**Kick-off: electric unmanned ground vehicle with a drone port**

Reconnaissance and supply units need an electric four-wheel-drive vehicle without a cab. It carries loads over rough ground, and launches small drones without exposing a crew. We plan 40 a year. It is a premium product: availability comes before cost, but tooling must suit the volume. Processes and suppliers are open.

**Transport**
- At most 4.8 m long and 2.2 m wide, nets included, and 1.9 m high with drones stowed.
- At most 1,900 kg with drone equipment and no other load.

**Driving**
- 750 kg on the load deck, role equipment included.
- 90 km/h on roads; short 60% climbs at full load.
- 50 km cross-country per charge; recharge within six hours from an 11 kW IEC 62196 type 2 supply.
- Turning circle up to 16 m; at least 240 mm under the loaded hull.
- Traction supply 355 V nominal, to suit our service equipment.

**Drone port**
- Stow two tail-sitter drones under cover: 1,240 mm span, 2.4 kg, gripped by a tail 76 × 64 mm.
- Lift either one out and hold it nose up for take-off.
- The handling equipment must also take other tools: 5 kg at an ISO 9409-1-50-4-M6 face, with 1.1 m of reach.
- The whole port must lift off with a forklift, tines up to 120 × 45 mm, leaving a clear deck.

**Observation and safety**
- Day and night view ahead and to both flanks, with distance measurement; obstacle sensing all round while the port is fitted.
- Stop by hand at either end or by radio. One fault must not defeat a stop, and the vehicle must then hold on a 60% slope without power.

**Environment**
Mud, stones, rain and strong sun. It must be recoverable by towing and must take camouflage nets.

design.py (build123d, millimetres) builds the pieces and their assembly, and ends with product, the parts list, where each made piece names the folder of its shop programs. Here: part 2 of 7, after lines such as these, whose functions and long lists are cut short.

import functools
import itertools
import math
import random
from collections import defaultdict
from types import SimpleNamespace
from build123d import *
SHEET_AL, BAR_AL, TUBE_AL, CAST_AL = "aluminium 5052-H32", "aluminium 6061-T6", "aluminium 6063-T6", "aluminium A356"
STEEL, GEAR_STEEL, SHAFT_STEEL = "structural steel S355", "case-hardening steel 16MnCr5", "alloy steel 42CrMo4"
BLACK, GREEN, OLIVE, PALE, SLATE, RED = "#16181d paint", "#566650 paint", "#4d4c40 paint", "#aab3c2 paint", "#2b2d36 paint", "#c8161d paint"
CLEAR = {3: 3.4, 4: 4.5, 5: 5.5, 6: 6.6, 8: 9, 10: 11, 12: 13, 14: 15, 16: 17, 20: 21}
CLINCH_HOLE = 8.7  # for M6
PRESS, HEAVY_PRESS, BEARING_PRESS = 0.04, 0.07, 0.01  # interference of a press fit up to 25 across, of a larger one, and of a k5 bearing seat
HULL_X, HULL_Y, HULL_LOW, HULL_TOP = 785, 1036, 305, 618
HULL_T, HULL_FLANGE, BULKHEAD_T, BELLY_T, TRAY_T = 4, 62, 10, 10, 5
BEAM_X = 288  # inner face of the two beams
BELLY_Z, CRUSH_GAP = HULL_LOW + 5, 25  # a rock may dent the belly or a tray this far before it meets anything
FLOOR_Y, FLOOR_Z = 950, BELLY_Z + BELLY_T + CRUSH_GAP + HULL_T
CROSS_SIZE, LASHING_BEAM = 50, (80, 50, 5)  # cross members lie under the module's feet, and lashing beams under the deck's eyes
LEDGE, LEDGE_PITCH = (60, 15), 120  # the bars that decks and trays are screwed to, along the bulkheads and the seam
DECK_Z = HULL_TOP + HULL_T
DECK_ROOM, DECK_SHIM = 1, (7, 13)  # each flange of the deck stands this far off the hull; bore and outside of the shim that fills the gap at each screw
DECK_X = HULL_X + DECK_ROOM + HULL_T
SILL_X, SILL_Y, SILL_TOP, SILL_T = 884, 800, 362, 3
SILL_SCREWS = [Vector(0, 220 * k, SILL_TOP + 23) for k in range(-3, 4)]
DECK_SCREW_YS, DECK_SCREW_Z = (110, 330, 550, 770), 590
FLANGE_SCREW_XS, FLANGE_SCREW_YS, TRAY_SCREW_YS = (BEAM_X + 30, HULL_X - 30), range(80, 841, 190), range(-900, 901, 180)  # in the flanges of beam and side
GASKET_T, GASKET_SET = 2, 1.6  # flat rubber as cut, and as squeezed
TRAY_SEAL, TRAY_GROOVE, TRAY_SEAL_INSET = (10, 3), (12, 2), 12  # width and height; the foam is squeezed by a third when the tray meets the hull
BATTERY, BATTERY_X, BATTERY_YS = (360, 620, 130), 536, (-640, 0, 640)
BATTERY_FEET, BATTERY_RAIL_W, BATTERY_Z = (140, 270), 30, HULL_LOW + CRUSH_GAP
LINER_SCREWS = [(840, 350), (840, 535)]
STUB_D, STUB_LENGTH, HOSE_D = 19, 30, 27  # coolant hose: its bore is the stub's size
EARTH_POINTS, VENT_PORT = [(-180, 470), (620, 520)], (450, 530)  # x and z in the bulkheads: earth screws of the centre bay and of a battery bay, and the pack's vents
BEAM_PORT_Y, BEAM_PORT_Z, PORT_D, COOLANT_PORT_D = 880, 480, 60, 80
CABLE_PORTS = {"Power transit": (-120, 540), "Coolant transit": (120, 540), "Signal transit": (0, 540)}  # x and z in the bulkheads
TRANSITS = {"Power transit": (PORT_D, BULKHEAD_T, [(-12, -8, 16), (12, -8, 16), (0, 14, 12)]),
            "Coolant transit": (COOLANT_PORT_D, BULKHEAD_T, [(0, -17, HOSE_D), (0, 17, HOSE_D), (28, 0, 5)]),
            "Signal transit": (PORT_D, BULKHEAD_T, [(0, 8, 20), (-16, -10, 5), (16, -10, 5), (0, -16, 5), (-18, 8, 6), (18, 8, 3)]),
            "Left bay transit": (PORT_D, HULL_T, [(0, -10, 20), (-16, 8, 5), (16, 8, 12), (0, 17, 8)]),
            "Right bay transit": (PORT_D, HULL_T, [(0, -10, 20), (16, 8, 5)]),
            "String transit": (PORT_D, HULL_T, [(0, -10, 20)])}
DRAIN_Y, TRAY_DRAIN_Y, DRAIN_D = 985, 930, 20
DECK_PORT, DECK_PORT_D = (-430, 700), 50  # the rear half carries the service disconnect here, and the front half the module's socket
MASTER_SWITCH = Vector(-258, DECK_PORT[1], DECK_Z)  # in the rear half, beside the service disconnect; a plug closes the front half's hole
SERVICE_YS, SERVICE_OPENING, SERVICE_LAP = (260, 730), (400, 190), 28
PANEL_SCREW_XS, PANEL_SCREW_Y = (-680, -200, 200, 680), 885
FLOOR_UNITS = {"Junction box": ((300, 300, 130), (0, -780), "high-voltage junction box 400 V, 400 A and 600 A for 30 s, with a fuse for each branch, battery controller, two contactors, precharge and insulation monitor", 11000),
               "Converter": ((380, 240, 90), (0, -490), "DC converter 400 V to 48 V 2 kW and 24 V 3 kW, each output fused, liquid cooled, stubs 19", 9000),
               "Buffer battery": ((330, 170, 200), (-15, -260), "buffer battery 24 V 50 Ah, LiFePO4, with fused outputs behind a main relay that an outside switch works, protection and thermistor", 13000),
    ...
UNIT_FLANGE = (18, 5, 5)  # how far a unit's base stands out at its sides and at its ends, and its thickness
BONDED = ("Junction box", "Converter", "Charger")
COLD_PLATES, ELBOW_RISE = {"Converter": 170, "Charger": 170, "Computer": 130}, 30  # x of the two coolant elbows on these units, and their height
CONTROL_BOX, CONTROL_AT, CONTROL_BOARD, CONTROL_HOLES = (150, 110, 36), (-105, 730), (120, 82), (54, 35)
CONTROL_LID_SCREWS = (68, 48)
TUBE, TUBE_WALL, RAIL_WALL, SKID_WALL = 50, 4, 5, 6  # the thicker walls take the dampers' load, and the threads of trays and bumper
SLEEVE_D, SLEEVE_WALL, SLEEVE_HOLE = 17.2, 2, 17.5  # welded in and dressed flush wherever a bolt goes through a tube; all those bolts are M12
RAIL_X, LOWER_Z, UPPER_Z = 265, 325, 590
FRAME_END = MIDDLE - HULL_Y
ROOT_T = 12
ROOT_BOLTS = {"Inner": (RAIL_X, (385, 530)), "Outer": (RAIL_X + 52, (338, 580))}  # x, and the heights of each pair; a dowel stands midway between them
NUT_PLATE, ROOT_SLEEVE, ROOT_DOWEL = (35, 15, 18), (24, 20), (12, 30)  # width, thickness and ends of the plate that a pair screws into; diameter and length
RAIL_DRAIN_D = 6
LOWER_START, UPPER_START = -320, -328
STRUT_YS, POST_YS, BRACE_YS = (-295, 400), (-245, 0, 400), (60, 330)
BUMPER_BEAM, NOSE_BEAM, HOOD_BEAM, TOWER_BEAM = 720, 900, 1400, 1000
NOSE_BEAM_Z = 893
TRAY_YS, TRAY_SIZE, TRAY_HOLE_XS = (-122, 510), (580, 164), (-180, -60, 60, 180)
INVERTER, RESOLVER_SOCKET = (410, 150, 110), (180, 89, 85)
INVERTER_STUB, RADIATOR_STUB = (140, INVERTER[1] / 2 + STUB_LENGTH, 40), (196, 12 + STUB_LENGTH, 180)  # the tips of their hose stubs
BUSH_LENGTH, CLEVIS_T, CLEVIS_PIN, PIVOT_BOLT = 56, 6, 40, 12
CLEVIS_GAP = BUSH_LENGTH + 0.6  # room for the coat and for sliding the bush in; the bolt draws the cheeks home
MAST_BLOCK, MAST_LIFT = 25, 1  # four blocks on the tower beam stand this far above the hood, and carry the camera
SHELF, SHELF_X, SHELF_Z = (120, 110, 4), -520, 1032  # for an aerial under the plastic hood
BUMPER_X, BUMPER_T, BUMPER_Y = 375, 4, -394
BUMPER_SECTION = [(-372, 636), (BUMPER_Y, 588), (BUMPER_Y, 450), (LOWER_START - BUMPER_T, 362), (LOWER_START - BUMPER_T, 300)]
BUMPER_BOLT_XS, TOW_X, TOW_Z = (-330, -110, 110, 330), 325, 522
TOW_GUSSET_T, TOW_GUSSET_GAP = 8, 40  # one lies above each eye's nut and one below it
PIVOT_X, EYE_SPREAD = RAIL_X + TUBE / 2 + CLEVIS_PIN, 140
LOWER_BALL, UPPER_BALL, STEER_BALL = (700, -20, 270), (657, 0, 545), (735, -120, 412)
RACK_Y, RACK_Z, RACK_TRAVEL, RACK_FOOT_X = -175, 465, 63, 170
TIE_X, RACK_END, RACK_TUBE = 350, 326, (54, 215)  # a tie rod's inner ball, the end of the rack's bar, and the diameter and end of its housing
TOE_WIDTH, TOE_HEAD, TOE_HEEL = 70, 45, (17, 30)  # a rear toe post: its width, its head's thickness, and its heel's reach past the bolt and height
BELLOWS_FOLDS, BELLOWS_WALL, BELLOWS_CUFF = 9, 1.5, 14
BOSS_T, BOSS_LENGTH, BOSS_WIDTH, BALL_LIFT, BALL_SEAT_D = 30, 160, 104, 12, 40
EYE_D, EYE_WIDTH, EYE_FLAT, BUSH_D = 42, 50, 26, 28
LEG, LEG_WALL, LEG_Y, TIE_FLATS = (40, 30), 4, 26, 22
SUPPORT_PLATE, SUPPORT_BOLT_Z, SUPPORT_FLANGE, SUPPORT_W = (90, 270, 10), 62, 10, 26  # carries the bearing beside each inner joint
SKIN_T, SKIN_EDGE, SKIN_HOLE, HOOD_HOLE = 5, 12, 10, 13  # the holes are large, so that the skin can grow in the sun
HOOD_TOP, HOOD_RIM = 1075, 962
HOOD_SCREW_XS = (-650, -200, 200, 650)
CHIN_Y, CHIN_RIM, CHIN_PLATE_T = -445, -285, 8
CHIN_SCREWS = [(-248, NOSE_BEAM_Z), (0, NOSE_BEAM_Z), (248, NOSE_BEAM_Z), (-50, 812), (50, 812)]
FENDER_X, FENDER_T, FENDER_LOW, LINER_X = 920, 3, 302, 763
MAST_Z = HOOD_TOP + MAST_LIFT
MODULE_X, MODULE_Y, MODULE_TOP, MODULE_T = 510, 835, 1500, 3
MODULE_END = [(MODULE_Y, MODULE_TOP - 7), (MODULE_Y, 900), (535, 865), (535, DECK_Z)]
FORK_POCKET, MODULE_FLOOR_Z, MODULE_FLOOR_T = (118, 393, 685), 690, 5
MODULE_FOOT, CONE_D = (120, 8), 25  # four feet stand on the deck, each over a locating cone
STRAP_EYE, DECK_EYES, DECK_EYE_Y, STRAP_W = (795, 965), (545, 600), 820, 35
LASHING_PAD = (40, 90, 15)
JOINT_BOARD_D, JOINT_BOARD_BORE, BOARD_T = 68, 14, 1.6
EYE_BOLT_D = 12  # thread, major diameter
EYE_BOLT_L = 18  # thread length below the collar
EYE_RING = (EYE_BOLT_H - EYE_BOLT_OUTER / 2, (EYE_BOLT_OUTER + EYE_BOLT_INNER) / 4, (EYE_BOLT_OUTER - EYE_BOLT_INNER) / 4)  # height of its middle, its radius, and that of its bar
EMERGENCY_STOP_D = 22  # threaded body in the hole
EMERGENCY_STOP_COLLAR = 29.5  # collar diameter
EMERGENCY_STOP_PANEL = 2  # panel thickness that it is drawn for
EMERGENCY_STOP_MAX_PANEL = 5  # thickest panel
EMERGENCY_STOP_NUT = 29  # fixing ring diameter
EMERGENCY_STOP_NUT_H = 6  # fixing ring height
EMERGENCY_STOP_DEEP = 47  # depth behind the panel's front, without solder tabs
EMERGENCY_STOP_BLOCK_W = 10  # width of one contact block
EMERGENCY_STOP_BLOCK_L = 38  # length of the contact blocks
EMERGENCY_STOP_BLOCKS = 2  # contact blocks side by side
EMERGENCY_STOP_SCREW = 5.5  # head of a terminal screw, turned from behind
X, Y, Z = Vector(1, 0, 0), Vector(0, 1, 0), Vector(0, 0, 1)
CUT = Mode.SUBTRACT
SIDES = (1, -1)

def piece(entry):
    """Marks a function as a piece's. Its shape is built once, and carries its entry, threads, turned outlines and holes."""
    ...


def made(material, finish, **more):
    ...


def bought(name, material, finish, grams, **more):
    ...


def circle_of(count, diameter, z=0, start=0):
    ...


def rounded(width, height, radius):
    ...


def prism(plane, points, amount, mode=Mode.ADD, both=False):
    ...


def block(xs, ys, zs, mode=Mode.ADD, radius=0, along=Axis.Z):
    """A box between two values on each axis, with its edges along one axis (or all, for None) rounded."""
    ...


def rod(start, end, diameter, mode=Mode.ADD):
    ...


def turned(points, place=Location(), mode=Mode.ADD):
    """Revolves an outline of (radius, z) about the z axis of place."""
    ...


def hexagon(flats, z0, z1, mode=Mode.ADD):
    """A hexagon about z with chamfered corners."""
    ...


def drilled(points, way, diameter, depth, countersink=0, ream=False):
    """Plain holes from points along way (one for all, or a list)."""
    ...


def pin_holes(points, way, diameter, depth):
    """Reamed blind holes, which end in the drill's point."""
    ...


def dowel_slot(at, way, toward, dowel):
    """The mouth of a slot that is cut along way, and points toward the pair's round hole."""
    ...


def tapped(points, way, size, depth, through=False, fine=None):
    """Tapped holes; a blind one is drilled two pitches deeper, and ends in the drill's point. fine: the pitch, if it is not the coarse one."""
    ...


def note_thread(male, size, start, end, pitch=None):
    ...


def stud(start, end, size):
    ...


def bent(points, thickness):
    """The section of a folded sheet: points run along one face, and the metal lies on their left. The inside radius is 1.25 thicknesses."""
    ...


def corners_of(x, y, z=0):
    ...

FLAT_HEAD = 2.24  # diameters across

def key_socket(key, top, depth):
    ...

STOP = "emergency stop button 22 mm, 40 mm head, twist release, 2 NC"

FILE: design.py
@piece(bought(STOP, "pa6", "grey plastic", 4))
def make_emergency_stop_nut():
    with BuildPart() as nut:
        with Locations((0, 0, -EMERGENCY_STOP_PANEL - EMERGENCY_STOP_NUT_H / 2)):
            Cylinder(EMERGENCY_STOP_NUT / 2, EMERGENCY_STOP_NUT_H)
            with PolarLocations(EMERGENCY_STOP_NUT / 2, 12):
                Cylinder(0.05 * EMERGENCY_STOP_NUT, EMERGENCY_STOP_NUT_H, mode=Mode.SUBTRACT)
            Cylinder(EMERGENCY_STOP_D / 2, EMERGENCY_STOP_NUT_H, mode=Mode.SUBTRACT)
        note_thread(False, EMERGENCY_STOP_D, (0, 0, -EMERGENCY_STOP_PANEL - EMERGENCY_STOP_NUT_H), (0, 0, -EMERGENCY_STOP_PANEL), 1.5)
    return nut.part


@piece(bought(STOP, "pa6", "grey plastic", 28))
def make_emergency_stop_contacts():
    top = -EMERGENCY_STOP_MAX_PANEL - EMERGENCY_STOP_NUT_H - 2
    with BuildPart() as contacts:
        with Locations((0, 0, top - 3)):
            Box(EMERGENCY_STOP_COLLAR, EMERGENCY_STOP_COLLAR, 6)  # coupling on the body's end
        fillet(contacts.edges().filter_by(Axis.Z), 2)
        with Locations((0, 0, (top - 6 - EMERGENCY_STOP_DEEP) / 2)):
            with GridLocations(EMERGENCY_STOP_BLOCK_W, 0, EMERGENCY_STOP_BLOCKS, 1):
                Box(EMERGENCY_STOP_BLOCK_W - 0.3, EMERGENCY_STOP_BLOCK_L, EMERGENCY_STOP_DEEP + top - 6)
        with GridLocations(EMERGENCY_STOP_BLOCK_W, EMERGENCY_STOP_BLOCK_L, EMERGENCY_STOP_BLOCKS, 2):
            with Locations((0, 0, 8 - EMERGENCY_STOP_DEEP)):
                Box(4.5, 12, 4.5, mode=Mode.SUBTRACT)  # the wire goes in at the block's end
        with GridLocations(EMERGENCY_STOP_BLOCK_W, EMERGENCY_STOP_BLOCK_L - 10, EMERGENCY_STOP_BLOCKS, 2):
            with Locations((0, 0, -EMERGENCY_STOP_DEEP)):
                Cylinder(EMERGENCY_STOP_SCREW / 2 + 0.5, 6, mode=Mode.SUBTRACT)
            with Locations((0, 0, 2.2 - EMERGENCY_STOP_DEEP)):
                Cylinder(EMERGENCY_STOP_SCREW / 2, 2.4)  # terminal screw, sunk
            with Locations((0, 0, 1 - EMERGENCY_STOP_DEEP)):
                Box(EMERGENCY_STOP_SCREW, 1, 1.6, mode=Mode.SUBTRACT)
    return contacts.part


# ================================================================ Hull

ALONG_Y = Plane(origin=(0, 0, 0), x_dir=X, z_dir=-Y)  # sketches in x and z
HULL_INSIDE = HULL_Y - BULKHEAD_T
DECK_SCREWS = [Vector(0, side * y, DECK_SCREW_Z) for side in SIDES for y in DECK_SCREW_YS]


OUTER_X, OUTER_SPAN = (BEAM_X + HULL_X) / 2, HULL_X - BEAM_X - 2 * HULL_FLANGE  # a battery bay's middle, and the gap between its flanges
LEDGE_Y, SEAM_SCREW_Y = HULL_INSIDE - LEDGE[0] / 2, LEDGE[0] / 4
CENTRE_LEDGE_XS, OUTER_LEDGE_XS = ([LEDGE_PITCH * k for k in range(-n, n + 1)] for n in (2, 1))
CROSS_TOP = HULL_TOP - LASHING_PAD[2]


def floor_feet(size, y):
    return [p + Y * y for p in corners_of(size[0] / 2 - 25, size[1] / 2 - 25)]


def flange_holes(size, at=(0, 0), z=0):
    """Where a unit's base is screwed down from above."""
    return [p + Vector(*at) for p in corners_of(size[0] / 2 + UNIT_FLANGE[0] / 2, size[1] / 2 + UNIT_FLANGE[1] - UNIT_FLANGE[0] / 2, z)]


def floor_nuts(z):
    return [p for size, at, *_ in (*FLOOR_UNITS.values(), (CONTROL_BOX, CONTROL_AT)) for p in flange_holes(size, at, z)]


def flange_screws(x, z):
    """Those of the deck, in the top flange of a beam or a side."""
    return [Vector(x, side * y, z) for side in SIDES for y in FLANGE_SCREW_YS]


def deck_screws():
    """Those in the top of a deck half, which go all round it and along both beams."""
    xs = [*CENTRE_LEDGE_XS, *(side * OUTER_X + x for side in SIDES for x in OUTER_LEDGE_XS)]
    return [Vector(x, y, DECK_Z) for y in (SEAM_SCREW_Y, LEDGE_Y) for x in xs] + [Vector(side * x, y, DECK_Z) for side in SIDES for x in FLANGE_SCREW_XS for y in FLANGE_SCREW_YS]


def tray_screws(z=0):
    return [Vector(x, y, z) for x in FLANGE_SCREW_XS for y in TRAY_SCREW_YS] + [Vector(OUTER_X + x, side * LEDGE_Y, z) for side in SIDES for x in OUTER_LEDGE_XS]


def root_bolts():
    return [(x, z) for x, zs in ROOT_BOLTS.values() for z in zs]


def root_dowels():
    return [(x, sum(zs) / 2) for x, zs in ROOT_BOLTS.values()]


@piece(made(SHEET_AL, BLACK))
def make_hull_side():
    with BuildPart() as side:
        prism(ALONG_Y, bent([(HULL_X - HULL_FLANGE, HULL_LOW), (HULL_X, HULL_LOW), (HULL_X, HULL_TOP), (HULL_X - HULL_FLANGE, HULL_TOP)], HULL_T), HULL_INSIDE, both=True)
        drilled([p + X * HULL_X for p in SILL_SCREWS + DECK_SCREWS], -X, CLINCH_HOLE, HULL_T)
        drilled([(FLANGE_SCREW_XS[1], y, HULL_LOW) for y in TRAY_SCREW_YS], Z, CLINCH_HOLE, HULL_T)
        drilled(flange_screws(FLANGE_SCREW_XS[1], HULL_TOP), -Z, CLINCH_HOLE, HULL_T)
    return side.part


@piece(made(SHEET_AL, BLACK))
def make_hull_beam():
    with BuildPart() as beam:
        prism(ALONG_Y, bent([(BEAM_X + HULL_FLANGE, HULL_TOP), (BEAM_X, HULL_TOP), (BEAM_X, HULL_LOW), (BEAM_X + HULL_FLANGE, HULL_LOW)], HULL_T), HULL_INSIDE, both=True)
        drilled([(FLANGE_SCREW_XS[0], y, HULL_LOW) for y in TRAY_SCREW_YS], Z, CLINCH_HOLE, HULL_T)
        drilled(flange_screws(FLANGE_SCREW_XS[0], HULL_TOP), -Z, CLINCH_HOLE, HULL_T)
        drilled([(BEAM_X, side * BEAM_PORT_Y, BEAM_PORT_Z) for side in SIDES], X, PORT_D, HULL_T)  # transits close these, and keep a cell's gas from the centre bay
    return beam.part


@piece(made(SHEET_AL, BLACK))
def make_bulkhead():
    ear = LINER_SCREWS[0][0] + 30
    half = [(ear, HULL_LOW, 10), (ear, LINER_SCREWS[1][1] + 30, 10), (HULL_X, LINER_SCREWS[1][1] + 30, 4), (HULL_X, HULL_TOP, 9)]
    with BuildPart() as bulkhead:
        prism(ALONG_Y, half + [(-x, z, r) for x, z, r in half[::-1]], -BULKHEAD_T)
        drilled([(side * x, 0, z) for side in SIDES for x, z in root_bolts()], Y, CLEAR[12], BULKHEAD_T)
        drilled([(side * x, 0, z) for side in SIDES for x, z in root_dowels()], Y, ROOT_DOWEL[0], BULKHEAD_T, ream=True)
        for name, (x, z) in CABLE_PORTS.items():
            drilled([(-x, 0, z)], Y, TRANSITS[name][0], BULKHEAD_T)
        drilled([(side * VENT_PORT[0], 0, VENT_PORT[1]) for side in SIDES], Y, DECK_PORT_D + 0.5, BULKHEAD_T)
        tapped([(x, 0, z) for x, z in EARTH_POINTS], Y, 6, BULKHEAD_T, through=True)  # left bare for the earth leads
        tapped([(side * x, 0, z) for side in SIDES for x, z in LINER_SCREWS], Y, 6, BULKHEAD_T, through=True)
    return bulkhead.part


@piece(made(SHEET_AL, BLACK))
def make_hull_floor():
    with BuildPart() as floor:  # carries the units above the belly plate's crush gap
        with BuildSketch():
            Rectangle(2 * BEAM_X, 2 * FLOOR_Y)
            with Locations(*floor_nuts(0)):
                Circle(CLINCH_HOLE / 2, mode=CUT)
        extrude(amount=HULL_T)
    return floor.part


@piece(made(SHEET_AL, BLACK))
def make_belly_plate():
    with BuildPart() as belly:
        with BuildSketch():
            Rectangle(2 * BEAM_X, 2 * HULL_INSIDE)
            with Locations(*[(0, side * DRAIN_Y) for side in SIDES]):
                Circle(DRAIN_D / 2, mode=CUT)
        extrude(amount=BELLY_T)
    return belly.part


def box_tube(length, width, height, wall):
    """A length of rectangular tube about the x axis."""
    extrude(Plane.YZ * rounded(width, height, 2 * wall), length / 2, dir=X, both=True)
    extrude(Plane.YZ * rounded(width - 2 * wall, height - 2 * wall, wall), length / 2, dir=X, both=True, mode=CUT)


def square_tube(length, size=TUBE, wall=TUBE_WALL):
    box_tube(length, size, size, wall)


def slanted_tube(run, width, height, wall):
    """A tube about the x axis that spans run between two parallel faces, which are square to the run's x."""
    square = Vector(run.X, -run.Y).normalized()
    if wall:
        box_tube(2 * run.length, width, height, wall)
    else:  # solid bar
        Box(2 * run.length, width, height)
    for side in SIDES:
        split(bisect_by=Plane(origin=X * (side * run.length / 2), z_dir=square * -side))


@piece(made(TUBE_AL, BLACK))
def make_centre_cross_member():
    with BuildPart() as member:
        square_tube(2 * BEAM_X, CROSS_SIZE)
    return member.part


@piece(made(TUBE_AL, BLACK))
def make_outer_cross_member():
    with BuildPart() as member:
        square_tube(HULL_X - BEAM_X - 2 * HULL_T, CROSS_SIZE)
    return member.part


@piece(made(BAR_AL, BLACK))
def make_lashing_beam():
    with BuildPart() as beam:  # leads a strap's 10 kN into the webs of beam and side, at 66 MPa
        box_tube(HULL_X - BEAM_X - 2 * HULL_T, *LASHING_BEAM)
    return beam.part


def battery_feet():
    return [p + Vector(BATTERY_X, y) for y in BATTERY_YS for p in corners_of(*BATTERY_FEET)]


TRAY_EARTH = Vector(BATTERY_X + 80, BATTERY_YS[2] / 2, HULL_LOW)  # in the gap between two modules


def seal_line(grow=0):
    """The middle of a tray's seal, which runs under both flanges and both ledges, inside the screws."""
    inset = TRAY_SEAL_INSET + grow
    return Pos(OUTER_X, 0) * rounded(OUTER_SPAN + 2 * inset, 2 * (HULL_INSIDE - LEDGE[0] + inset), inset)


def tray_blank():
    """The tray as it is cut, before its groove is milled."""
    with BuildPart() as blank:
        with BuildSketch():
            with Locations((OUTER_X, 0)):
                RectangleRounded(HULL_X - BEAM_X - 10, 2 * HULL_Y, 10)
            with Locations(*[(BATTERY_X, side * TRAY_DRAIN_Y) for side in SIDES]):
                Circle(DRAIN_D / 2, mode=CUT)
        extrude(amount=-BELLY_T)
    return blank.part


@piece(made(SHEET_AL, BLACK))
def make_battery_tray():
    width, depth = TRAY_GROOVE
    with BuildPart() as tray:  # left bare under the rails and the earth screw
        add(tray_blank())
        extrude(seal_line(width / 2) - seal_line(-width / 2), depth, dir=-Z, mode=CUT)
        drilled(tray_screws(), -Z, CLEAR[6], BELLY_T)
        drilled(battery_feet(), -Z, CLEAR[8], BELLY_T)
        tapped([(TRAY_EARTH.X, TRAY_EARTH.Y, 0)], -Z, 6, BELLY_T, through=True)
    return tray.part


@piece(made(BAR_AL, "aluminium"))
def make_battery_rail():
    with BuildPart() as rail:  # holds the modules above the crush gap, and leads their heat to the tray
        with BuildSketch():
            Rectangle(BATTERY_RAIL_W, 2 * BATTERY_YS[2] + BATTERY[1])
        extrude(amount=CRUSH_GAP)
        drilled([(0, y + side * BATTERY_FEET[1], CRUSH_GAP) for y in BATTERY_YS for side in SIDES], -Z, CLEAR[8], CRUSH_GAP)
    return rail.part


@piece(made("foam", "black rubber"))
def make_tray_gasket():
    width, height = TRAY_SEAL
    with BuildPart() as gasket:  # closed-cell EPDM, which takes 5 kN to squeeze
        extrude(seal_line(width / 2) - seal_line(-width / 2), height, dir=Z)
    return gasket.part


STRAP_X = MODULE_X + EYE_RING[0]  # the middle of a lashing eye's ring
STRAP_RISE = STRAP_EYE[1] - DECK_Z - EYE_RING[0]
STRAP_SPAN = math.hypot(DECK_EYES[0] - STRAP_X, STRAP_EYE[0] + DECK_EYE_Y, STRAP_RISE)
# The straps cross, so that one eye of each deck half stands further out; both straps are equally long
DECK_EYE_SPOTS = [Vector(-DECK_EYES[0], DECK_EYE_Y), Vector(DECK_EYES[1], round(math.sqrt(STRAP_SPAN ** 2 - STRAP_RISE ** 2 - (DECK_EYES[1] - STRAP_X) ** 2) - STRAP_EYE[0], 1))]
SERVICE_SCREWS = [Vector(k * (SERVICE_OPENING[0] + SERVICE_LAP) / 2, side * (SERVICE_OPENING[1] + SERVICE_LAP) / 2) for k in (-1, 0, 1) for side in SIDES]
CONE_SPOTS = [Vector(side * (MODULE_X - MODULE_T - MODULE_FOOT[0] / 2), (FORK_POCKET[1] + MODULE_END[2][0]) / 2) for side in SIDES]
CROSS_Y = CONE_SPOTS[0].Y


@piece(made(SHEET_AL, BLACK))
def make_deck():
    with BuildPart() as deck:  # in two halves
        prism(ALONG_Y.offset(-0.5), bent([(DECK_X, 570), (DECK_X, DECK_Z), (-DECK_X, DECK_Z), (-DECK_X, 570)], HULL_T), 0.5 - HULL_Y)
        for side in SIDES:
            drilled([(side * DECK_X, y, DECK_SCREW_Z) for y in DECK_SCREW_YS], -side * X, CLEAR[6], HULL_T)
        drilled(deck_screws(), -Z, CLEAR[6], HULL_T)
        drilled([p + Z * DECK_Z for p in DECK_EYE_SPOTS + CONE_SPOTS], -Z, CLEAR[EYE_BOLT_D], HULL_T)
        drilled([p + Z * DECK_Z for p in deck_nuts()], -Z, CLINCH_HOLE, HULL_T)
        drilled([(*DECK_PORT, DECK_Z)], -Z, DECK_PORT_D + 0.5, HULL_T)
        drilled([MASTER_SWITCH], -Z, SOCKET_HOLE, HULL_T)
        for y in SERVICE_YS:
            extrude(Pos(0, y, DECK_Z) * rounded(*SERVICE_OPENING, 20), HULL_T, dir=-Z, mode=CUT)
    return deck.part


@piece(bought("shim ring DIN 988 {} x {} x {}, stainless".format(*DECK_SHIM, DECK_ROOM), "stainless steel 304", "stainless steel", 0.7))
def make_deck_shim():
    with BuildPart() as shim:  # a thinner or thicker one, 0.2 to 2, is picked where the gap asks for it
        with BuildSketch():
            Circle(DECK_SHIM[1] / 2)
            Circle(DECK_SHIM[0] / 2, mode=CUT)
        extrude(amount=DECK_ROOM)
    return shim.part


def deck_nuts():
    return [Vector(x, PANEL_SCREW_Y) for x in PANEL_SCREW_XS] + [p + Y * y for y in SERVICE_YS for p in SERVICE_SCREWS]


def tapped_bar(length, xs, ys):
    with BuildPart() as bar:  # welded in the hull and dressed flush with its flanges
        with BuildSketch():
            Rectangle(length, LEDGE[0])
        extrude(amount=-LEDGE[1])
        tapped([(x, y, 0) for x in xs for y in ys], -Z, 6, LEDGE[1], through=True)
    return bar.part


@piece(made(BAR_AL, BLACK))
def make_centre_seam_strip():
    return tapped_bar(2 * BEAM_X, CENTRE_LEDGE_XS, (-SEAM_SCREW_Y, SEAM_SCREW_Y))


@piece(made(BAR_AL, BLACK))
def make_outer_seam_strip():
    return tapped_bar(OUTER_SPAN, OUTER_LEDGE_XS, (-SEAM_SCREW_Y, SEAM_SCREW_Y))


@piece(made(BAR_AL, BLACK))
def make_centre_ledge():
    return tapped_bar(2 * BEAM_X, CENTRE_LEDGE_XS, [0])


@piece(made(BAR_AL, BLACK))
def make_outer_ledge():
    return tapped_bar(OUTER_SPAN, OUTER_LEDGE_XS, [0])


def service_sheet(thickness, opening):
    with BuildPart() as sheet:
        with BuildSketch():
            RectangleRounded(*(size + 2 * SERVICE_LAP for size in SERVICE_OPENING), 14)
            if opening:
                RectangleRounded(*SERVICE_OPENING, 20, mode=CUT)
            with Locations(*SERVICE_SCREWS):
                Circle(CLEAR[6] / 2, mode=CUT)
        extrude(amount=thickness)
    return sheet.part


@piece(made(SHEET_AL, BLACK))
def make_service_cover():
    return service_sheet(HULL_T, opening=False)


@piece(made("rubber EPDM", "black rubber"))
def make_service_gasket():
    return service_sheet(GASKET_T, opening=True)


def deck_fitting():
    """A flange on z = 0, with a threaded body below it."""
    turned([(0, -45), (22, -45, 1), (22, -20), (DECK_PORT_D / 2, -20, 1), (DECK_PORT_D / 2, 0), (34, 0), (34, 5, 1), (0, 5)])
    note_thread(True, DECK_PORT_D, (0, 0, 0), (0, 0, -20), 1.5)


@piece(bought("manual service disconnect 400 V with 400 A fuse and interlock, sealed, body M50 x 1.5", "plastic and copper", "#d9661f plastic", 900))
def make_service_disconnect():
    with BuildPart() as disconnect:  # its plug pulls out by the handle, and parts the battery in the middle; drawn in one piece
        deck_fitting()
        block((-45, 45), (-32, 32), (5, 55), radius=10)
        block((-38, 38), (-8, 8), (55, 88), radius=8, along=Axis.Y)
        block((-28, 28), (-8, 8), (55, 78), CUT)
    return disconnect.part


@piece(bought("key switch 24 V 2 A, off and on, IP67, with a dust cap, body M16 x 1.5", "brass", "nickel", 40))
def make_master_switch():
    with BuildPart() as switch:  # works the buffer battery's main relay; drawn without its key, in one piece
        panel_socket()
        turned([(0, 4), (10, 4), (10, 10, 1.5), (0, 10)])
    return switch.part


MODULE_PLUG = "sealed hybrid connector with bayonet: 48 V 60 A, Ethernet and six signal pins, body M50 x 1.5"
MODULE_LEAD_D, MODULE_PLUG_Z = 16, 52


@piece(bought(MODULE_PLUG, "aluminium", "black anodised aluminium", 220))
def make_deck_socket():
    with BuildPart() as socket:
        deck_fitting()
        turned([(0, 5), (21, 5), (21, 24, 1), (0, 24)])
    return socket.part


@piece(bought(MODULE_PLUG, "aluminium", "black anodised aluminium", 260))
def make_module_plug():
    with BuildPart() as plug:
        turned([(21.05, 8), (27, 8, 1), (27, 32, 1), (19, 32), (19, MODULE_PLUG_Z + 16, 6), (0, MODULE_PLUG_Z + 16), (0, 24), (21.05, 24)])
        rod(Z * MODULE_PLUG_Z, Vector(0, -45, MODULE_PLUG_Z), 26)
    return plug.part


@piece(bought("panel nut M50 x 1.5", "brass", "nickel", 35))
def make_deck_nut():
    with BuildPart() as nut:
        hexagon(60, 0, 6)
        Hole(DECK_PORT_D / 2)
        note_thread(False, DECK_PORT_D, (0, 0, 0), (0, 0, 6), 1.5)
    return nut.part


@piece(bought("battery pack vent M50 x 1.5, IP67: breathing membrane, and a burst disc that opens at 50 mbar", "plastic", "black plastic", 60))
def make_pack_vent():
    with BuildPart() as vent:  # lets a cell's gas out of its bay, toward the open axle
        turned([(20, -20), (DECK_PORT_D / 2, -20, 1), (DECK_PORT_D / 2, 0), (34, 0), (34, 16, 3), (0, 18), (0, 3), (20, 3)])
        note_thread(True, DECK_PORT_D, (0, 0, 0), (0, 0, -20), 1.5)
        drilled(circle_of(8, 68, 8), circle_of(8, -2), 7, 9)
    return vent.part


@piece(bought("locating pin 25 with a conical nose, stud M12, hexagon socket 8", "stainless steel 304", "stainless steel", 85))
def make_locating_cone():
    with BuildPart() as cone:
        turned([(0, 0), (CONE_D / 2, 0), (CONE_D / 2, MODULE_FOOT[1] + 2), (CONE_D / 2 - 6, 24), (0, 24)])
        stud((0, 0, 0), (0, 0, -EYE_BOLT_L), EYE_BOLT_D)
        key_socket(8, 24, 8)
    return cone.part


@piece(made(BAR_AL, BLACK))
def make_lashing_pad():
    with BuildPart() as pad:  # takes the thread of an eye bolt or a locating cone
        with BuildSketch():
            Rectangle(*LASHING_PAD[:2])
        extrude(amount=-LASHING_PAD[2])
        tapped([(0, 0, 0)], -Z, EYE_BOLT_D, LASHING_PAD[2], through=True)
    return pad.part


@piece(made(SHEET_AL, BLACK))
def make_sill():
    with BuildPart() as sill:
        prism(ALONG_Y, bent([(SILL_X - 45, FENDER_LOW), (SILL_X, FENDER_LOW), (SILL_X, SILL_TOP), (HULL_X + SILL_T, SILL_TOP), (HULL_X + SILL_T, SILL_TOP + 38)], SILL_T), SILL_Y, both=True)
        drilled([p + X * HULL_X for p in SILL_SCREWS], X, CLEAR[6], SILL_T)
    return sill.part


def socket_of(size, side, k):
    return Vector(side * (size[0] / 2 + 14), 40 * k, size[2] / 2)


def finned_box(size, sockets=3, ribs=True):
    """A sealed case on z = 0, with cooling ribs on top if air cools it, and a row of sockets on each side."""
    w, d, h = size
    block((-w / 2, w / 2), (-d / 2, d / 2), (0, h), radius=10)
    for k in range(-3, 4) if ribs else ():
        block((k * w / 8 - 6, k * w / 8 + 6), (15 - d / 2, d / 2 - 15), (h - 6, h), CUT)
    for side, k in itertools.product(SIDES, range(-(sockets // 2), sockets // 2 + 1)):
        rod(socket_of(size, side, k) - X * side * 14, socket_of(size, side, k), 28)


def coolant_elbow(name, way):
    """The corner of an elbow on a unit; its stub points along y, that way."""
    _, d, h = FLOOR_UNITS[name][0]
    return Vector(COLD_PLATES[name], way * (d / 2 - 65), h + ELBOW_RISE)

def earth_boss(size):
    """The top of the stud that takes a case's earth lead."""
    return Vector(20 - size[0] / 2, size[1] / 2 - 20, size[2] + 6)


@piece(lambda name: bought(FLOOR_UNITS[name][2], "aluminium", "#8a8e94 paint" if name != "Junction box" else "#d9661f paint", FLOOR_UNITS[name][3]))
def make_floor_unit(name):
    size, (wide, long, t) = FLOOR_UNITS[name][0], UNIT_FLANGE
    with BuildPart() as unit:
        finned_box(size, 5 if name == "Junction box" else 3, ribs=name not in COLD_PLATES)
        block((-size[0] / 2 - wide, size[0] / 2 + wide), (-size[1] / 2 - long, size[1] / 2 + long), (0, t), radius=6)
        drilled(flange_holes(size), Z, CLEAR[6], t)
        for way in SIDES * (name in COLD_PLATES):
            corner = coolant_elbow(name, way)
            rod(corner - Z * ELBOW_RISE, corner + Z * 12, 24)
            rod(corner, corner + Y * way * (12 + STUB_LENGTH), STUB_D)
        if name in BONDED:
            rod(earth_boss(size) - Z * 12, earth_boss(size), 14)
    return unit.part


@piece(bought("lithium battery module 59 V 7.5 kWh, sealed, carried and cooled by the two edges of its base, with earth stud, fuse, cell monitor, protection and thermistors", "aluminium and cells", "aluminium", 55000))
def make_battery_module():
    w, d, h = BATTERY
    with BuildPart() as module:
        block((-w / 2, w / 2), (-d / 2, d / 2), (0, h), radius=8)
        for k in range(-3, 4):  # seams between the cell stacks
            block((20 - w / 2, w / 2 - 20), (k * d / 8 - 1.5, k * d / 8 + 1.5), (h - 3, h), CUT)
        for side in SIDES:  # terminals
            rod((40 - w / 2, side * (d / 2 - 40), h), (40 - w / 2, side * (d / 2 - 40), h + 14), 26)
        rod((TRAY_EARTH.X - BATTERY_X, 0, h - 6), (TRAY_EARTH.X - BATTERY_X, 0, h + 6), 14)  # earth stud
        tapped(corners_of(*BATTERY_FEET), Z, 8, 18)
    return module.part


@piece(made(SHEET_AL, "black anodised aluminium"))
def make_controller_base():
    wide, long, t = UNIT_FLANGE
    with BuildPart() as base:
        with BuildSketch():
            RectangleRounded(CONTROL_BOX[0] + 2 * wide, CONTROL_BOX[1] + 4 * long, 6)
        extrude(amount=t)
        drilled(flange_holes(CONTROL_BOX), Z, CLEAR[6], t)
        drilled(corners_of(*CONTROL_LID_SCREWS), Z, CLEAR[6], t, countersink=FLAT_HEAD * 6)
    return base.part


CONTROL_BOARD_Z, CONTROL_WELL = 9, (2 * CONTROL_HOLES[0] - 10, CONTROL_BOX[1] - 20, 6)  # the well lies between the two ledges that carry the board
CONTROL_OUTPUTS = [Vector(41, 10 * (k - 3.5)) for k in range(8)]  # the board's eight switched sockets
CONTROL_GLANDS = [Vector(-CONTROL_BOX[0] / 2, y, 23) for y in (-24, 0, 24)]


def control_room():
    w, d, _ = CONTROL_BOX
    corner = [(w / 2 - 5, d / 2 - 14, 4.5), (w / 2 - 14, d / 2 - 14, 4), (w / 2 - 14, d / 2 - 5, 4.5)]  # round the boss of each lid screw
    half = corner + [(-x, y, r) for x, y, r in corner[::-1]]
    return half + [(-x, -y, r) for x, y, r in half]


@piece(made(BAR_AL, "black anodised aluminium"))
def make_controller_case():
    w, d, h = CONTROL_BOX
    with BuildPart() as case:
        with BuildSketch():
            RectangleRounded(w, d, 7)
        extrude(amount=h)
        prism(Plane.XY.offset(CONTROL_BOARD_Z), control_room(), h, CUT)
        extrude(Pos(0, 0, 4) * rounded(*CONTROL_WELL), h, dir=Z, mode=CUT)
        tapped(corners_of(*CONTROL_LID_SCREWS, h), -Z, 4, 10)
        tapped(corners_of(*CONTROL_LID_SCREWS), Z, 6, 14)
        tapped(corners_of(*CONTROL_HOLES, CONTROL_BOARD_Z), -Z, 3, 5.5)
        drilled(CONTROL_GLANDS, X, 12, 5)
    return case.part


@piece(made(SHEET_AL, "black anodised aluminium"))
def make_controller_lid():
    with BuildPart() as lid:
        with BuildSketch():
            RectangleRounded(*CONTROL_BOX[:2], 7)
            with Locations(*corners_of(*CONTROL_LID_SCREWS)):
                Circle(CLEAR[4] / 2, mode=CUT)
        extrude(amount=3)
    return lid.part


@piece(made("FR4", "green"))
def make_controller_board():
    with BuildPart() as board:
        with BuildSketch():
            RectangleRounded(*CONTROL_BOARD, 3)
            with Locations(*corners_of(*CONTROL_HOLES)):
                Circle(1.6, mode=CUT)
        extrude(amount=BOARD_T)
    return board.part


@piece(lambda hole, wall, bore: dict(bought=f"rubber grommet for a {hole} hole in a {wall} wall, " + (f"bore {bore}" if bore else "blind"), material="rubber EPDM", finish="black rubber"))
def make_grommet(hole, wall, bore):
    r, lip = hole / 2, 3 if hole > 20 else 1.5
    with BuildPart() as grommet:
        turned([(bore / 2, lip), (r + lip, lip, lip / 3), (r + lip, 0), (r, 0), (r, -wall), (r + 1, -wall), (r - 1, -wall - lip), (bore / 2, -wall - lip)])
    return grommet.part


@piece(lambda name: dict(bought="split cable transit IP66 for a {} hole in a {} wall, sealing on ".format(*TRANSITS[name]) + ", ".join(str(d) for *_, d in TRANSITS[name][2]), material="rubber EPDM", finish="black rubber"))
def make_transit(name):
    hole, wall, bores = TRANSITS[name]
    r = hole / 2
    with BuildPart() as transit:
        turned([(0, 3), (r + 3, 3, 1), (r + 3, 0), (r, 0), (r, -wall), (r + 1, -wall), (r - 1, -wall - 3), (0, -wall - 3)])
        for x, y, d in bores:
            drilled([(x, y, 3)], -Z, d, wall + 6)
    return transit.part


@piece(lambda d, length: dict(bought=f"sealing plug IP66 for a {d} bore, ribbed, {length} long", material="TPE", finish="black rubber"))
def make_sealing_plug(d, length):
    r = d / 2 + 0.3
    hollow = [(0, -0.5), (r - 2, -0.5), (r - 2, -length)] if r > 3 else [(0, -length)]
    with BuildPart() as plug:  # the bore squeezes its wall by a seventh; its ribs are drawn as one face
        turned([*hollow, (r, -length, 0.8), (r, 0), (d / 2 + 1.5, 0), (d / 2 + 1.5, 1.5, 0.5), (0, 1.5)])
    return plug.part


@piece(dict(bought=f"duckbill drain valve for a {DRAIN_D} hole in a {BELLY_T} wall", material="rubber EPDM", finish="black rubber"))
def make_drain_valve():
    r, wall = DRAIN_D / 2, BELLY_T
    with BuildPart() as valve:  # lets water out, and none in; its bill lies inside the wall, away from stones
        turned([(6, 1), (r + 2, 1, 0.5), (r + 2, 0), (r, 0), (r, -wall), (r + 1, -wall), (r - 1, -wall - 2), (r - 2, -wall - 2), (r - 2, -2), (2, -wall), (0.5, -wall)])
    return valve.part


# ================================================================ End frame and bumper

HALF = TUBE / 2
RAIL_END = FRAME_END - ROOT_T
BEAM_Z = HOOD_TOP - SKIN_T - HALF
NOSE_BEAM_Y = CHIN_Y + SKIN_T + HALF
LOWER_RAIL, UPPER_RAIL = RAIL_END - LOWER_START - TUBE, RAIL_END - UPPER_START
TRAY_SCREWS = corners_of(RAIL_X, TRAY_SIZE[1] / 2 - 20)
TOW_PLATE = (60, 12, 60)  # wide, thick, and high above its hole
RADIATOR_BOLT_X = 180
TOE_BOLTS = (-22, 22)
frame_steel = made(STEEL, BLACK)


def lower_rail(toe_post):
    toe = RACK_Y - (LOWER_START + TUBE + RAIL_END) / 2
    with BuildPart() as rail:  # it drains at both ends, and is waxed inside through those holes
        square_tube(LOWER_RAIL)
        drilled([(side * (LOWER_RAIL / 2 - 20), 0, -HALF) for side in SIDES], Z, RAIL_DRAIN_D, TUBE_WALL)
        if toe_post:
            drilled([(toe + y, 0, HALF) for y in TOE_BOLTS], -Z, SLEEVE_HOLE, TUBE)
            drilled([(toe, 0, HALF)], -Z, 8, TUBE_WALL, ream=True)  # for its dowel
    return rail.part


@piece(frame_steel)
def make_lower_rail():
    return lower_rail(toe_post=False)


@piece(frame_steel)
def make_rear_lower_rail():
    return lower_rail(toe_post=True)


@piece(frame_steel)
def make_upper_rail():
    with BuildPart() as rail:
        square_tube(UPPER_RAIL, wall=RAIL_WALL)
        tapped([(y + p.Y - (UPPER_START + RAIL_END) / 2, 0, HALF) for y in TRAY_YS for p in TRAY_SCREWS[:2]], -Z, 5, RAIL_WALL, through=True)
    return rail.part


@piece(frame_steel)
def make_cross_tube():
    with BuildPart() as tube:
        square_tube(2 * RAIL_X - TUBE)
    return tube.part


@piece(frame_steel)
def make_rack_tube():
    with BuildPart() as tube:
        square_tube(2 * RAIL_X - TUBE)
        drilled([(side * RACK_FOOT_X, 0, HALF) for side in SIDES], -Z, SLEEVE_HOLE, TUBE)
    return tube.part


@piece(frame_steel)
def make_skid_tube():
    with BuildPart() as tube:
        square_tube(BUMPER_BEAM, wall=SKID_WALL)
        tapped([(x, -HALF, 0) for x in BUMPER_BOLT_XS], Y, 6, SKID_WALL, through=True)
        drilled([(side * RADIATOR_BOLT_X, 0, HALF) for side in SIDES], -Z, SLEEVE_HOLE, TUBE)
    return tube.part


@piece(frame_steel)
def make_crush_sleeve():
    with BuildPart() as sleeve:
        with BuildSketch():
            Circle(SLEEVE_D / 2)
            Circle(SLEEVE_D / 2 - SLEEVE_WALL, mode=CUT)
        extrude(amount=HALF, both=True)
    return sleeve.part


@piece(frame_steel)
def make_bumper_beam():
    with BuildPart() as beam:
        square_tube(BUMPER_BEAM)
    return beam.part


@piece(frame_steel)
def make_strut():
    with BuildPart() as strut:
        square_tube(UPPER_Z - LOWER_Z - TUBE)
    return strut.part


BRACE_RUN = Vector(UPPER_Z - LOWER_Z - TUBE, BRACE_YS[0] - BRACE_YS[1])


@piece(frame_steel)
def make_brace():
    with BuildPart() as brace:  # takes the damper's load from the upper rail to the lower one
        slanted_tube(BRACE_RUN, TUBE, TUBE, TUBE_WALL)
    return brace.part


@piece(frame_steel)
def make_post():
    with BuildPart() as post:
        square_tube(BEAM_Z - UPPER_Z - TUBE)
    return post.part


@piece(frame_steel)
def make_nose_horn():
    with BuildPart() as horn:
        square_tube(POST_YS[0] - NOSE_BEAM_Y - TUBE)
    return horn.part


@piece(frame_steel)
def make_nose_beam():
    with BuildPart() as beam:
        square_tube(NOSE_BEAM)
        tapped([(x, -HALF, 0) for x, z in CHIN_SCREWS if z == NOSE_BEAM_Z], Y, 4, TUBE_WALL, through=True)
    return beam.part


@piece(frame_steel)
def make_chin_plate():
    top, holes = NOSE_BEAM_Z - HALF, [(x, z) for x, z in CHIN_SCREWS if z != NOSE_BEAM_Z]
    with BuildPart() as plate:
        prism(Plane.XY, [(-70, top), (-70, holes[0][1] - 18, 10), (70, holes[0][1] - 18, 10), (70, top)], CHIN_PLATE_T)
        tapped([(x, z, CHIN_PLATE_T) for x, z in holes], -Z, 4, CHIN_PLATE_T, through=True)
    return plate.part


@piece(frame_steel)
def make_hood_beam():
    with BuildPart() as beam:
        square_tube(HOOD_BEAM)
        tapped([(x, 0, HALF) for x in HOOD_SCREW_XS], -Z, 4, TUBE_WALL, through=True)
    return beam.part


@piece(frame_steel)
def make_tower_beam():
    with BuildPart() as beam:
        square_tube(TOWER_BEAM, wall=RAIL_WALL)
    return beam.part


@piece(frame_steel)
def make_mast_block():
    with BuildPart() as boss:
        with BuildSketch():
            Rectangle(MAST_BLOCK, MAST_BLOCK)
        extrude(amount=BEAM_Z - HALF - MAST_Z)
        tapped([(0, 0, 0)], -Z, 10, 22)
    return boss.part


@piece(frame_steel)
def make_aerial_shelf():
    with BuildPart() as shelf:  # the aerial's ground plane
        with BuildSketch():
            RectangleRounded(*SHELF[:2], 3)
            Circle(SOCKET_HOLE / 2, mode=CUT)
        extrude(amount=-SHELF[2])
    return shelf.part


@piece(bought("low-profile vehicle aerial for GNSS and 868 MHz, with two coaxial leads through a stud M16 x 1.5", "plastic and brass", "black plastic", 240))
def make_satellite_aerial():
    with BuildPart() as aerial:
        turned([(0, 0), (45, 0), (45, 12), (38, 28, 3), (0, 28)])
        rod((0, 0, 0), (0, 0, -14), 16)
        note_thread(True, 16, (0, 0, 0), (0, 0, -14), 1.5)
    return aerial.part


@piece(frame_steel)
def make_support_plate():
    width, height, t = SUPPORT_PLATE
    with BuildPart() as plate:  # laps the inner faces of both rails
        with BuildSketch():
            RectangleRounded(width, height, 6)
            Circle(STEM_D / 2 + 5, mode=CUT)
        extrude(amount=-t)
        tapped([(0, side * SUPPORT_BOLT_Z, 0) for side in SIDES], -Z, 10, t, through=True)
    return plate.part


ROOT_HOLE, ROOT_SLOT_AT = (Vector(x, z, ROOT_T / 2) for x, z in root_dowels())
ROOT_SLOT = dowel_slot(ROOT_SLOT_AT, -Z, -X, ROOT_DOWEL[0])


def root_blank():
    """The root plate as it is cut, before its hole and its slot are machined."""
    with BuildPart() as blank:
        with BuildSketch():
            with Locations((RAIL_X + 25, (LOWER_Z + UPPER_Z) / 2)):
                RectangleRounded(100, UPPER_Z - LOWER_Z + TUBE, 6)
            with Locations(*root_bolts()):
                Circle(CLEAR[12] / 2, mode=CUT)
        extrude(amount=ROOT_T / 2, both=True)
    return blank.part


@piece(frame_steel)
def make_root_plate():
    with BuildPart() as plate:  # it and the bulkhead are only primed where they meet, and under the sleeves
        add(root_blank())
        # a frame is located by the hole of one plate and the slot of the other, which takes up the weldment's error in width
        drilled([ROOT_HOLE], -Z, ROOT_DOWEL[0], ROOT_T, ream=True)
        extrude(ROOT_SLOT, ROOT_T, dir=-Z, mode=CUT)
    return plate.part


def nut_plate(pair):
    (low, high), (width, t, end) = ROOT_BOLTS[pair][1], NUT_PLATE
    with BuildPart() as plate:  # spreads two bolts' 45 kN each over the inside of the bulkhead, at 50 MPa, and is bedded on sealant
        with BuildSketch():
            Rectangle(width, high - low + 2 * end)
        extrude(amount=t)
        tapped([(0, side * (high - low) / 2, t) for side in SIDES], -Z, 12, t, through=True)
        drilled([(0, 0, t)], -Z, ROOT_DOWEL[0], t, ream=True)
    return plate.part


@piece(made(STEEL, "zinc steel"))
def make_inner_nut_plate():
    return nut_plate("Inner")


@piece(made(STEEL, "zinc steel"))
def make_outer_nut_plate():
    return nut_plate("Outer")


@piece(bought("hardened spacer sleeve 13 x {} x {}".format(*ROOT_SLEEVE), "steel", "zinc steel", 50))
def make_bolt_sleeve():
    outside, length = ROOT_SLEEVE
    with BuildPart() as sleeve:  # doubles the length over which a root bolt stretches
        turned([(CLEAR[12] / 2, 0), (outside / 2, 0, 0.5), (outside / 2, length, 0.5), (CLEAR[12] / 2, length, 0.5)])
    return sleeve.part


@piece(frame_steel)
def make_clevis():
    """Its pin lies on the y axis, and its back faces -x."""
    half, nose = CLEVIS_GAP / 2 + CLEVIS_T, 22
    with BuildPart() as clevis:
        prism(Plane.XY, bent([(nose, half), (-CLEVIS_PIN, half), (-CLEVIS_PIN, -half), (nose, -half)], CLEVIS_T), nose, both=True)
        prism(Plane.XZ, [(-CLEVIS_PIN, -nose), (nose, -nose, nose - 2), (nose, nose, nose - 2), (-CLEVIS_PIN, nose)], half, Mode.INTERSECT, both=True)
        drilled([(0, -half, 0)], Y, PIVOT_BOLT + 0.2, 2 * half)
    return clevis.part


@piece(frame_steel)
def make_tow_plate():
    w, t, top = TOW_PLATE
    with BuildPart() as plate:
        prism(Plane.XY, [(-w / 2, top), (-w / 2, -w / 2, 15), (w / 2, -w / 2, 15), (w / 2, top)], t)
        Hole(CLEAR[16] / 2)
    return plate.part


@piece(frame_steel)
def make_tow_gusset():
    inner, outer, back = TOW_X - TOW_PLATE[0] / 2, TOW_X + TOW_PLATE[0] / 2, BUMPER_Y + BUMPER_T + TOW_PLATE[1]
    flank, front = RAIL_X + HALF, STRUT_YS[0] - HALF
    with BuildPart() as gusset:  # leads the pull from the tow plate into the front and the flank of the strut
        prism(Plane.XY, [(flank - 42, front), (inner, back), (outer, back), (outer, back + 14, 6), (flank + 14, front + 42, 6), (flank, front + 42), (flank, front, 2)], TOW_GUSSET_T / 2, both=True)
    return gusset.part


@piece(frame_steel)
def make_bumper():
    (top_y, top_z), (_, brow), *_ = BUMPER_SECTION
    slope = Plane(origin=(0, BUMPER_Y, brow), x_dir=X, z_dir=X.cross(Vector(0, top_y - BUMPER_Y, top_z - brow)))
    with BuildPart() as bumper:
        prism(Plane.YZ, bent(BUMPER_SECTION, BUMPER_T), BUMPER_X, both=True)
        prism(slope, [(-BUMPER_X + 8, 56), (-250, 24), (250, 24), (BUMPER_X - 8, 56), (0, 80)], 8, CUT, both=True)  # the top edge dips between two ears
        for row, (low, high) in enumerate(((478, 518), (526, 566))):  # two rows of triangular air holes
            for k in range(-7, 8):
                base, tip = (low, high) if (k + row) % 2 else (high, low)
                prism(ALONG_Y.offset(-BUMPER_Y), [(33 * k - 25, base, 3), (33 * k + 25, base, 3), (33 * k, tip, 3)], -BUMPER_T, CUT)
        drilled([(side * TOW_X, BUMPER_Y, TOW_Z) for side in SIDES], Y, CLEAR[16], BUMPER_T)
        drilled([(x, BUMPER_SECTION[-1][0], LOWER_Z) for x in BUMPER_BOLT_XS], Y, CLEAR[6], BUMPER_T)
    return bumper.part


@piece(bought("forged towing eye 35 kN, M16", "forged steel", RED, 520))
def make_towing_eye():
    """Its shank points to -z, and its ring hangs toward -y."""
    with BuildPart() as eye:
        turned([(0, 0), (22, 0), (22, 8, 2), (15, 12), (13, 52), (0, 58)])
        stud((0, 0, 0), (0, 0, -38), 16)
        loop = (Plane.YZ * belt_outline([((-15, 62), 23), ((-49, 62), 23)])).outer_wire()
        with BuildSketch(Plane(origin=loop @ 0, z_dir=loop % 0)):
            Circle(9.5)
        sweep(path=loop)
    return eye.part


@piece(made(SHEET_AL, BLACK))
def make_equipment_tray():
    with BuildPart() as tray:
        with BuildSketch():
            RectangleRounded(*TRAY_SIZE, 8)
            with Locations(*TRAY_SCREWS):
                Circle(CLEAR[5] / 2 + 0.25, mode=CUT)
            with Locations(*[(x, 0) for x in TRAY_HOLE_XS]):
                Circle(CLEAR[6] / 2, mode=CUT)
        extrude(amount=TRAY_T)
    return tray.part


@piece(bought("traction inverter 400 V, 450 A peak, liquid cooled, with resolver input and CAN", "aluminium", BLACK, 9500))
def make_inverter():
    with BuildPart() as inverter:
        finned_box(INVERTER)
        for side in SIDES:
            tip = Vector(side * INVERTER_STUB[0], *INVERTER_STUB[1:])
            rod(tip - Y * (STUB_LENGTH + 8), tip, STUB_D)
        rod(Vector(RESOLVER_SOCKET) - Y * 16, RESOLVER_SOCKET, 16)
        tapped([(x, 0, 0) for x in TRAY_HOLE_XS], Z, 6, 14)
    return inverter.part


BRAKE_PORTS = [Vector(x, -63, 40) for x in (0, 25, 50)]  # front axle, rear axle, and release of the parking springs


@piece(bought("electro-hydraulic brake unit 24 V 600 W with reservoir and accumulator: two service circuits of 160 bar, and a release circuit of 120 bar whose valve dumps without current", "aluminium", "aluminium", 5200))
def make_brake_actuator():
    with BuildPart() as actuator:
        block((-85, 85), (-55, 55), (0, 90), radius=6)
        rod((-85, 0, 48), (-20, 0, 48), 84)
        block((-10, 80), (-40, 40), (90, 150), radius=14, along=None)
        rod((35, 0, 150), (35, 0, 166), 44)
        rod((-50, 0, 90), (-50, 0, 160), 64)  # accumulator
        for port in BRAKE_PORTS:
            rod(port + Y * 10, port, 14)
        tapped([(side * 60, 0, 0) for side in SIDES], Z, 6, 14)
    return actuator.part


PUMP_STUBS = [Vector(50, -33 - STUB_LENGTH, 100), Vector(-38, -55 - STUB_LENGTH, 140)]  # the tips of its outlet, and of its tank's inlet


@piece(bought("coolant pump 24 V 100 W with expansion tank, stubs 19", "plastic", "#d8d8cc plastic", 2600))
def make_coolant_pump():
    with BuildPart() as pump:
        block((-85, 85), (-55, 55), (0, 24), radius=6)
        block((-85, 10), (-55, 55), (24, 170), radius=16, along=None)
        rod((-38, 0, 170), (-38, 0, 188), 48)
        rod((50, 0, 24), (50, 0, 120), 66)
        for tip in PUMP_STUBS:
            rod(tip + Y * (STUB_LENGTH + 8), tip, STUB_D)
        tapped([(side * 60, 0, 0) for side in SIDES], Z, 6, 14)
    return pump.part


@piece(bought("radiator 440 x 190 with two fans 24 V 80 W, stubs 19", "aluminium", "black paint", 3600))
def make_radiator():
    with BuildPart() as radiator:
        block((-195, 195), (-22, 8), (14, 200))
        for side in SIDES:
            block((side * 170, side * 222), (-24, 12), (0, 204), radius=5)
            tip = Vector(side * RADIATOR_STUB[0], *RADIATOR_STUB[1:])
            rod(tip - Y * (STUB_LENGTH + 2), tip, STUB_D)
            rod((side * 88, 8, 107), (side * 88, 24, 107), 160)
            rod((side * 88, 12, 107), (side * 88, 24, 107), 148, CUT)
            rod((side * 88, 8, 107), (side * 88, 22, 107), 60)
        for k in range(12):
            block((-168, 168), (-22, -18), (22 + 15 * k, 29 + 15 * k), CUT)
        tapped([(side * RADIATOR_BOLT_X, 0, 0) for side in SIDES], Z, 12, 16)
    return radiator.part


RACK = "steering rack actuator: dual-wound servo motor 24 V 1.1 kW, belt and ball screw, 12 kN, two supplies and two CAN channels"


@piece(bought(RACK, "aluminium", BLACK, 9000))
def make_rack_housing():
    motor, foot, (tube, end), stop = Vector(0, -52, 54), LOWER_Z + HALF - RACK_Z, RACK_TUBE, RACK_END - RACK_TRAVEL
    with BuildPart() as housing:
        rod((-end, 0, 0), (end, 0, 0), tube)
        rod((-stop, 0, 0), (stop, 0, 0), 36)  # at full lock a tie rod's socket meets one of these noses
        extrude(Plane.YZ.offset(-60) * belt_outline([((0, 0), 30), ((motor.Y, motor.Z), 38)]), 40, dir=X)  # belt cover
        rod(motor - X * 20, motor + X * 140, 74)
        for side in SIDES:
            block((side * RACK_FOOT_X - 22, side * RACK_FOOT_X + 22), (-22, 22), (foot, 0), radius=6)
        rod((-stop, 0, 0), (stop, 0, 0), 28.1, CUT)
        tapped([(side * RACK_FOOT_X, 0, foot) for side in SIDES], Z, 12, 28)
    return housing.part


@piece(bought(RACK, "steel", "bright steel", 2800))
def make_rack_bar():
    with BuildPart() as bar:
        rod((-RACK_END, 0, 0), (RACK_END, 0, 0), 28)
        for side in SIDES:
            tapped([(side * RACK_END, 0, 0)], -side * X, 16, 26)
    return bar.part


# Each end of a bellows: the diameter that it grips, and where along the rack its cuff starts
BELLOWS_ENDS = {"Large": (RACK_TUBE[0], RACK_TUBE[1] - BELLOWS_CUFF), "Small": (BALL_SEAT_D, TIE_X + 6 - BELLOWS_CUFF)}


@piece(bought(RACK, "rubber EPDM", "black rubber", 70))
def make_rack_bellows():
    (large, start), (small, neck) = BELLOWS_ENDS.values()
    first, step = start + BELLOWS_CUFF + 1, (neck - start - BELLOWS_CUFF - 1) / (2 * BELLOWS_FOLDS)
    folds = [(32 if k % 2 else 22, first + step * k) for k in range(1, 2 * BELLOWS_FOLDS)]
    inside = [(large / 2, start), (large / 2, first), *folds, (small / 2, neck), (small / 2, neck + BELLOWS_CUFF)]
    with BuildPart() as bellows:  # closes the rack from its housing to the tie rod's socket; it unfolds to 220, and full lock asks 190
        turned(inside + [(r + BELLOWS_WALL, z) for r, z in inside[::-1]])
    return bellows.part


@piece(bought(RACK, "stainless steel 304", "stainless steel", 9))
def make_bellows_clamp(end):
    d, start = BELLOWS_ENDS[end]
    r, middle = d / 2 + BELLOWS_WALL - 0.3, start + BELLOWS_CUFF / 2
    with BuildPart() as clamp:  # an ear clamp, which squeezes the cuff by a fifth
        turned([(r, middle - 3.5), (r + 0.7, middle - 3.5), (r + 0.7, middle + 3.5), (r, middle + 3.5)])
        block((-5, 5), (r, r + 3.5), (middle - 3.5, middle + 3.5), radius=1)
    return clamp.part


TOE_HEIGHT, TOE_FACE, TOE_HEEL_BOLT = RACK_Z - LOWER_Z - HALF, RACK_END - RAIL_X, RACK_FOOT_X - RAIL_X


def toe_outline():
    heel, top = TOE_HEEL_BOLT - TOE_HEEL[0], TOE_HEIGHT + 22
    return [(heel, 0), (TOE_FACE, 0), (TOE_FACE, top), (TOE_FACE - TOE_HEAD, top, 12), (heel, TOE_HEEL[1], 12)]


@piece(made(BAR_AL, "black anodised aluminium"))
def make_toe_post():
    """Holds the inner joint of a rear toe link; its foot lies at z = 0 on the lower rail, and y runs outward."""
    with BuildPart() as post:  # its heel is bolted to the rack tube, whose seam is dressed flush, so that the link can't rock it
        prism(Plane.YZ, toe_outline(), TOE_WIDTH / 2, both=True)
        tapped([(0, TOE_FACE, TOE_HEIGHT)], -Y, 16, 26)
        tapped([*((x, 0, 0) for x in TOE_BOLTS), (0, TOE_HEEL_BOLT, 0)], Z, 12, 24)
        pin_holes([(0, 0, 0)], Z, 8, 15)
    return post.part


# ================================================================ Wishbones and dampers

ARM_LIFTS = {"Lower": BALL_LIFT, "Upper": -BALL_LIFT}  # the ball's middle lies to the knuckle's side of the wishbone's plane
ARM_ENDS = {"Lower": ((PIVOT_X, LOWER_BALL[1], LOWER_Z), LOWER_BALL), "Upper": ((PIVOT_X, UPPER_BALL[1], UPPER_Z), UPPER_BALL)}


def wishbone_length(level):
    pivot, ball = map(Vector, ARM_ENDS[level])
    return math.sqrt((ball - pivot).length ** 2 - BALL_LIFT ** 2)


def wishbone_place(level, side=1):
    pivot, ball = map(Vector, ARM_ENDS[level])
    pitch = math.atan2(ball.Z - pivot.Z, ball.X - pivot.X) - math.atan2(ARM_LIFTS[level], wishbone_length(level))
    return Pos(side * pivot.X, pivot.Y, pivot.Z) * Rot(0, 0, 90 - 90 * side) * Rot(0, -math.degrees(pitch), 0)


def leg_run(level):
    """From the flat of an eye to the back of the boss."""
    return Vector(wishbone_length(level) - BOSS_LENGTH - EYE_FLAT, LEG_Y - EYE_SPREAD)


def wishbone_leg(level, wall):
    with BuildPart() as leg:
        slanted_tube(leg_run(level), *LEG, wall)
    return leg.part


@piece(frame_steel)
def make_lower_wishbone_leg():
    return wishbone_leg("Lower", LEG_WALL)


@piece(frame_steel)
def make_upper_wishbone_leg():
    return wishbone_leg("Upper", wall=None)  # solid, since the spring bends it; the welder bevels its ends from both faces and welds them through


def eye_outline():
    r = EYE_D / 2
    return [(EYE_FLAT, r, 2), (-r, r, r - 0.5), (-r, -r, r - 0.5), (EYE_FLAT, -r, 2)]


@piece(made("cast steel", BLACK))
def make_wishbone_eye():
    with BuildPart() as eye:
        prism(Plane.XY, eye_outline(), EYE_WIDTH / 2, both=True)
        Hole(BUSH_D / 2)
        chamfer([e for e in eye.edges().filter_by(GeomType.CIRCLE) if abs(e.radius - BUSH_D / 2) < 0.01], 0.5)
    return eye.part


def boss_outline():
    half = BOSS_WIDTH / 2
    return [(-BOSS_LENGTH, -half, 2), (-110, -half, 40), (29, -26, 24), (29, 26, 24), (-110, half, 40), (-BOSS_LENGTH, half, 2)]


@piece(made("cast steel", BLACK))
def make_ball_boss():
    with BuildPart() as boss:
        prism(Plane.XY, boss_outline(), BOSS_T / 2, both=True)
        Hole(BALL_SEAT_D / 2)
        chamfer([e for e in boss.edges().filter_by(GeomType.CIRCLE) if abs(e.radius - BALL_SEAT_D / 2) < 0.01], 0.5)
    return boss.part


PIVOT_BUSH = "bonded rubber pivot bush 12 x 28 x 56"  # its rubber twists as the wishbone swings; drawn as a sleeve that turns in it


@piece(bought(PIVOT_BUSH, "steel shell with rubber", "blackened steel", 60))
def make_pivot_bush():
    with BuildPart() as bush:
        turned([(9.05, -EYE_WIDTH / 2), ((BUSH_D + HEAVY_PRESS) / 2, -EYE_WIDTH / 2, 0.6), ((BUSH_D + HEAVY_PRESS) / 2, EYE_WIDTH / 2, 0.6), (9.05, EYE_WIDTH / 2)])
    return bush.part
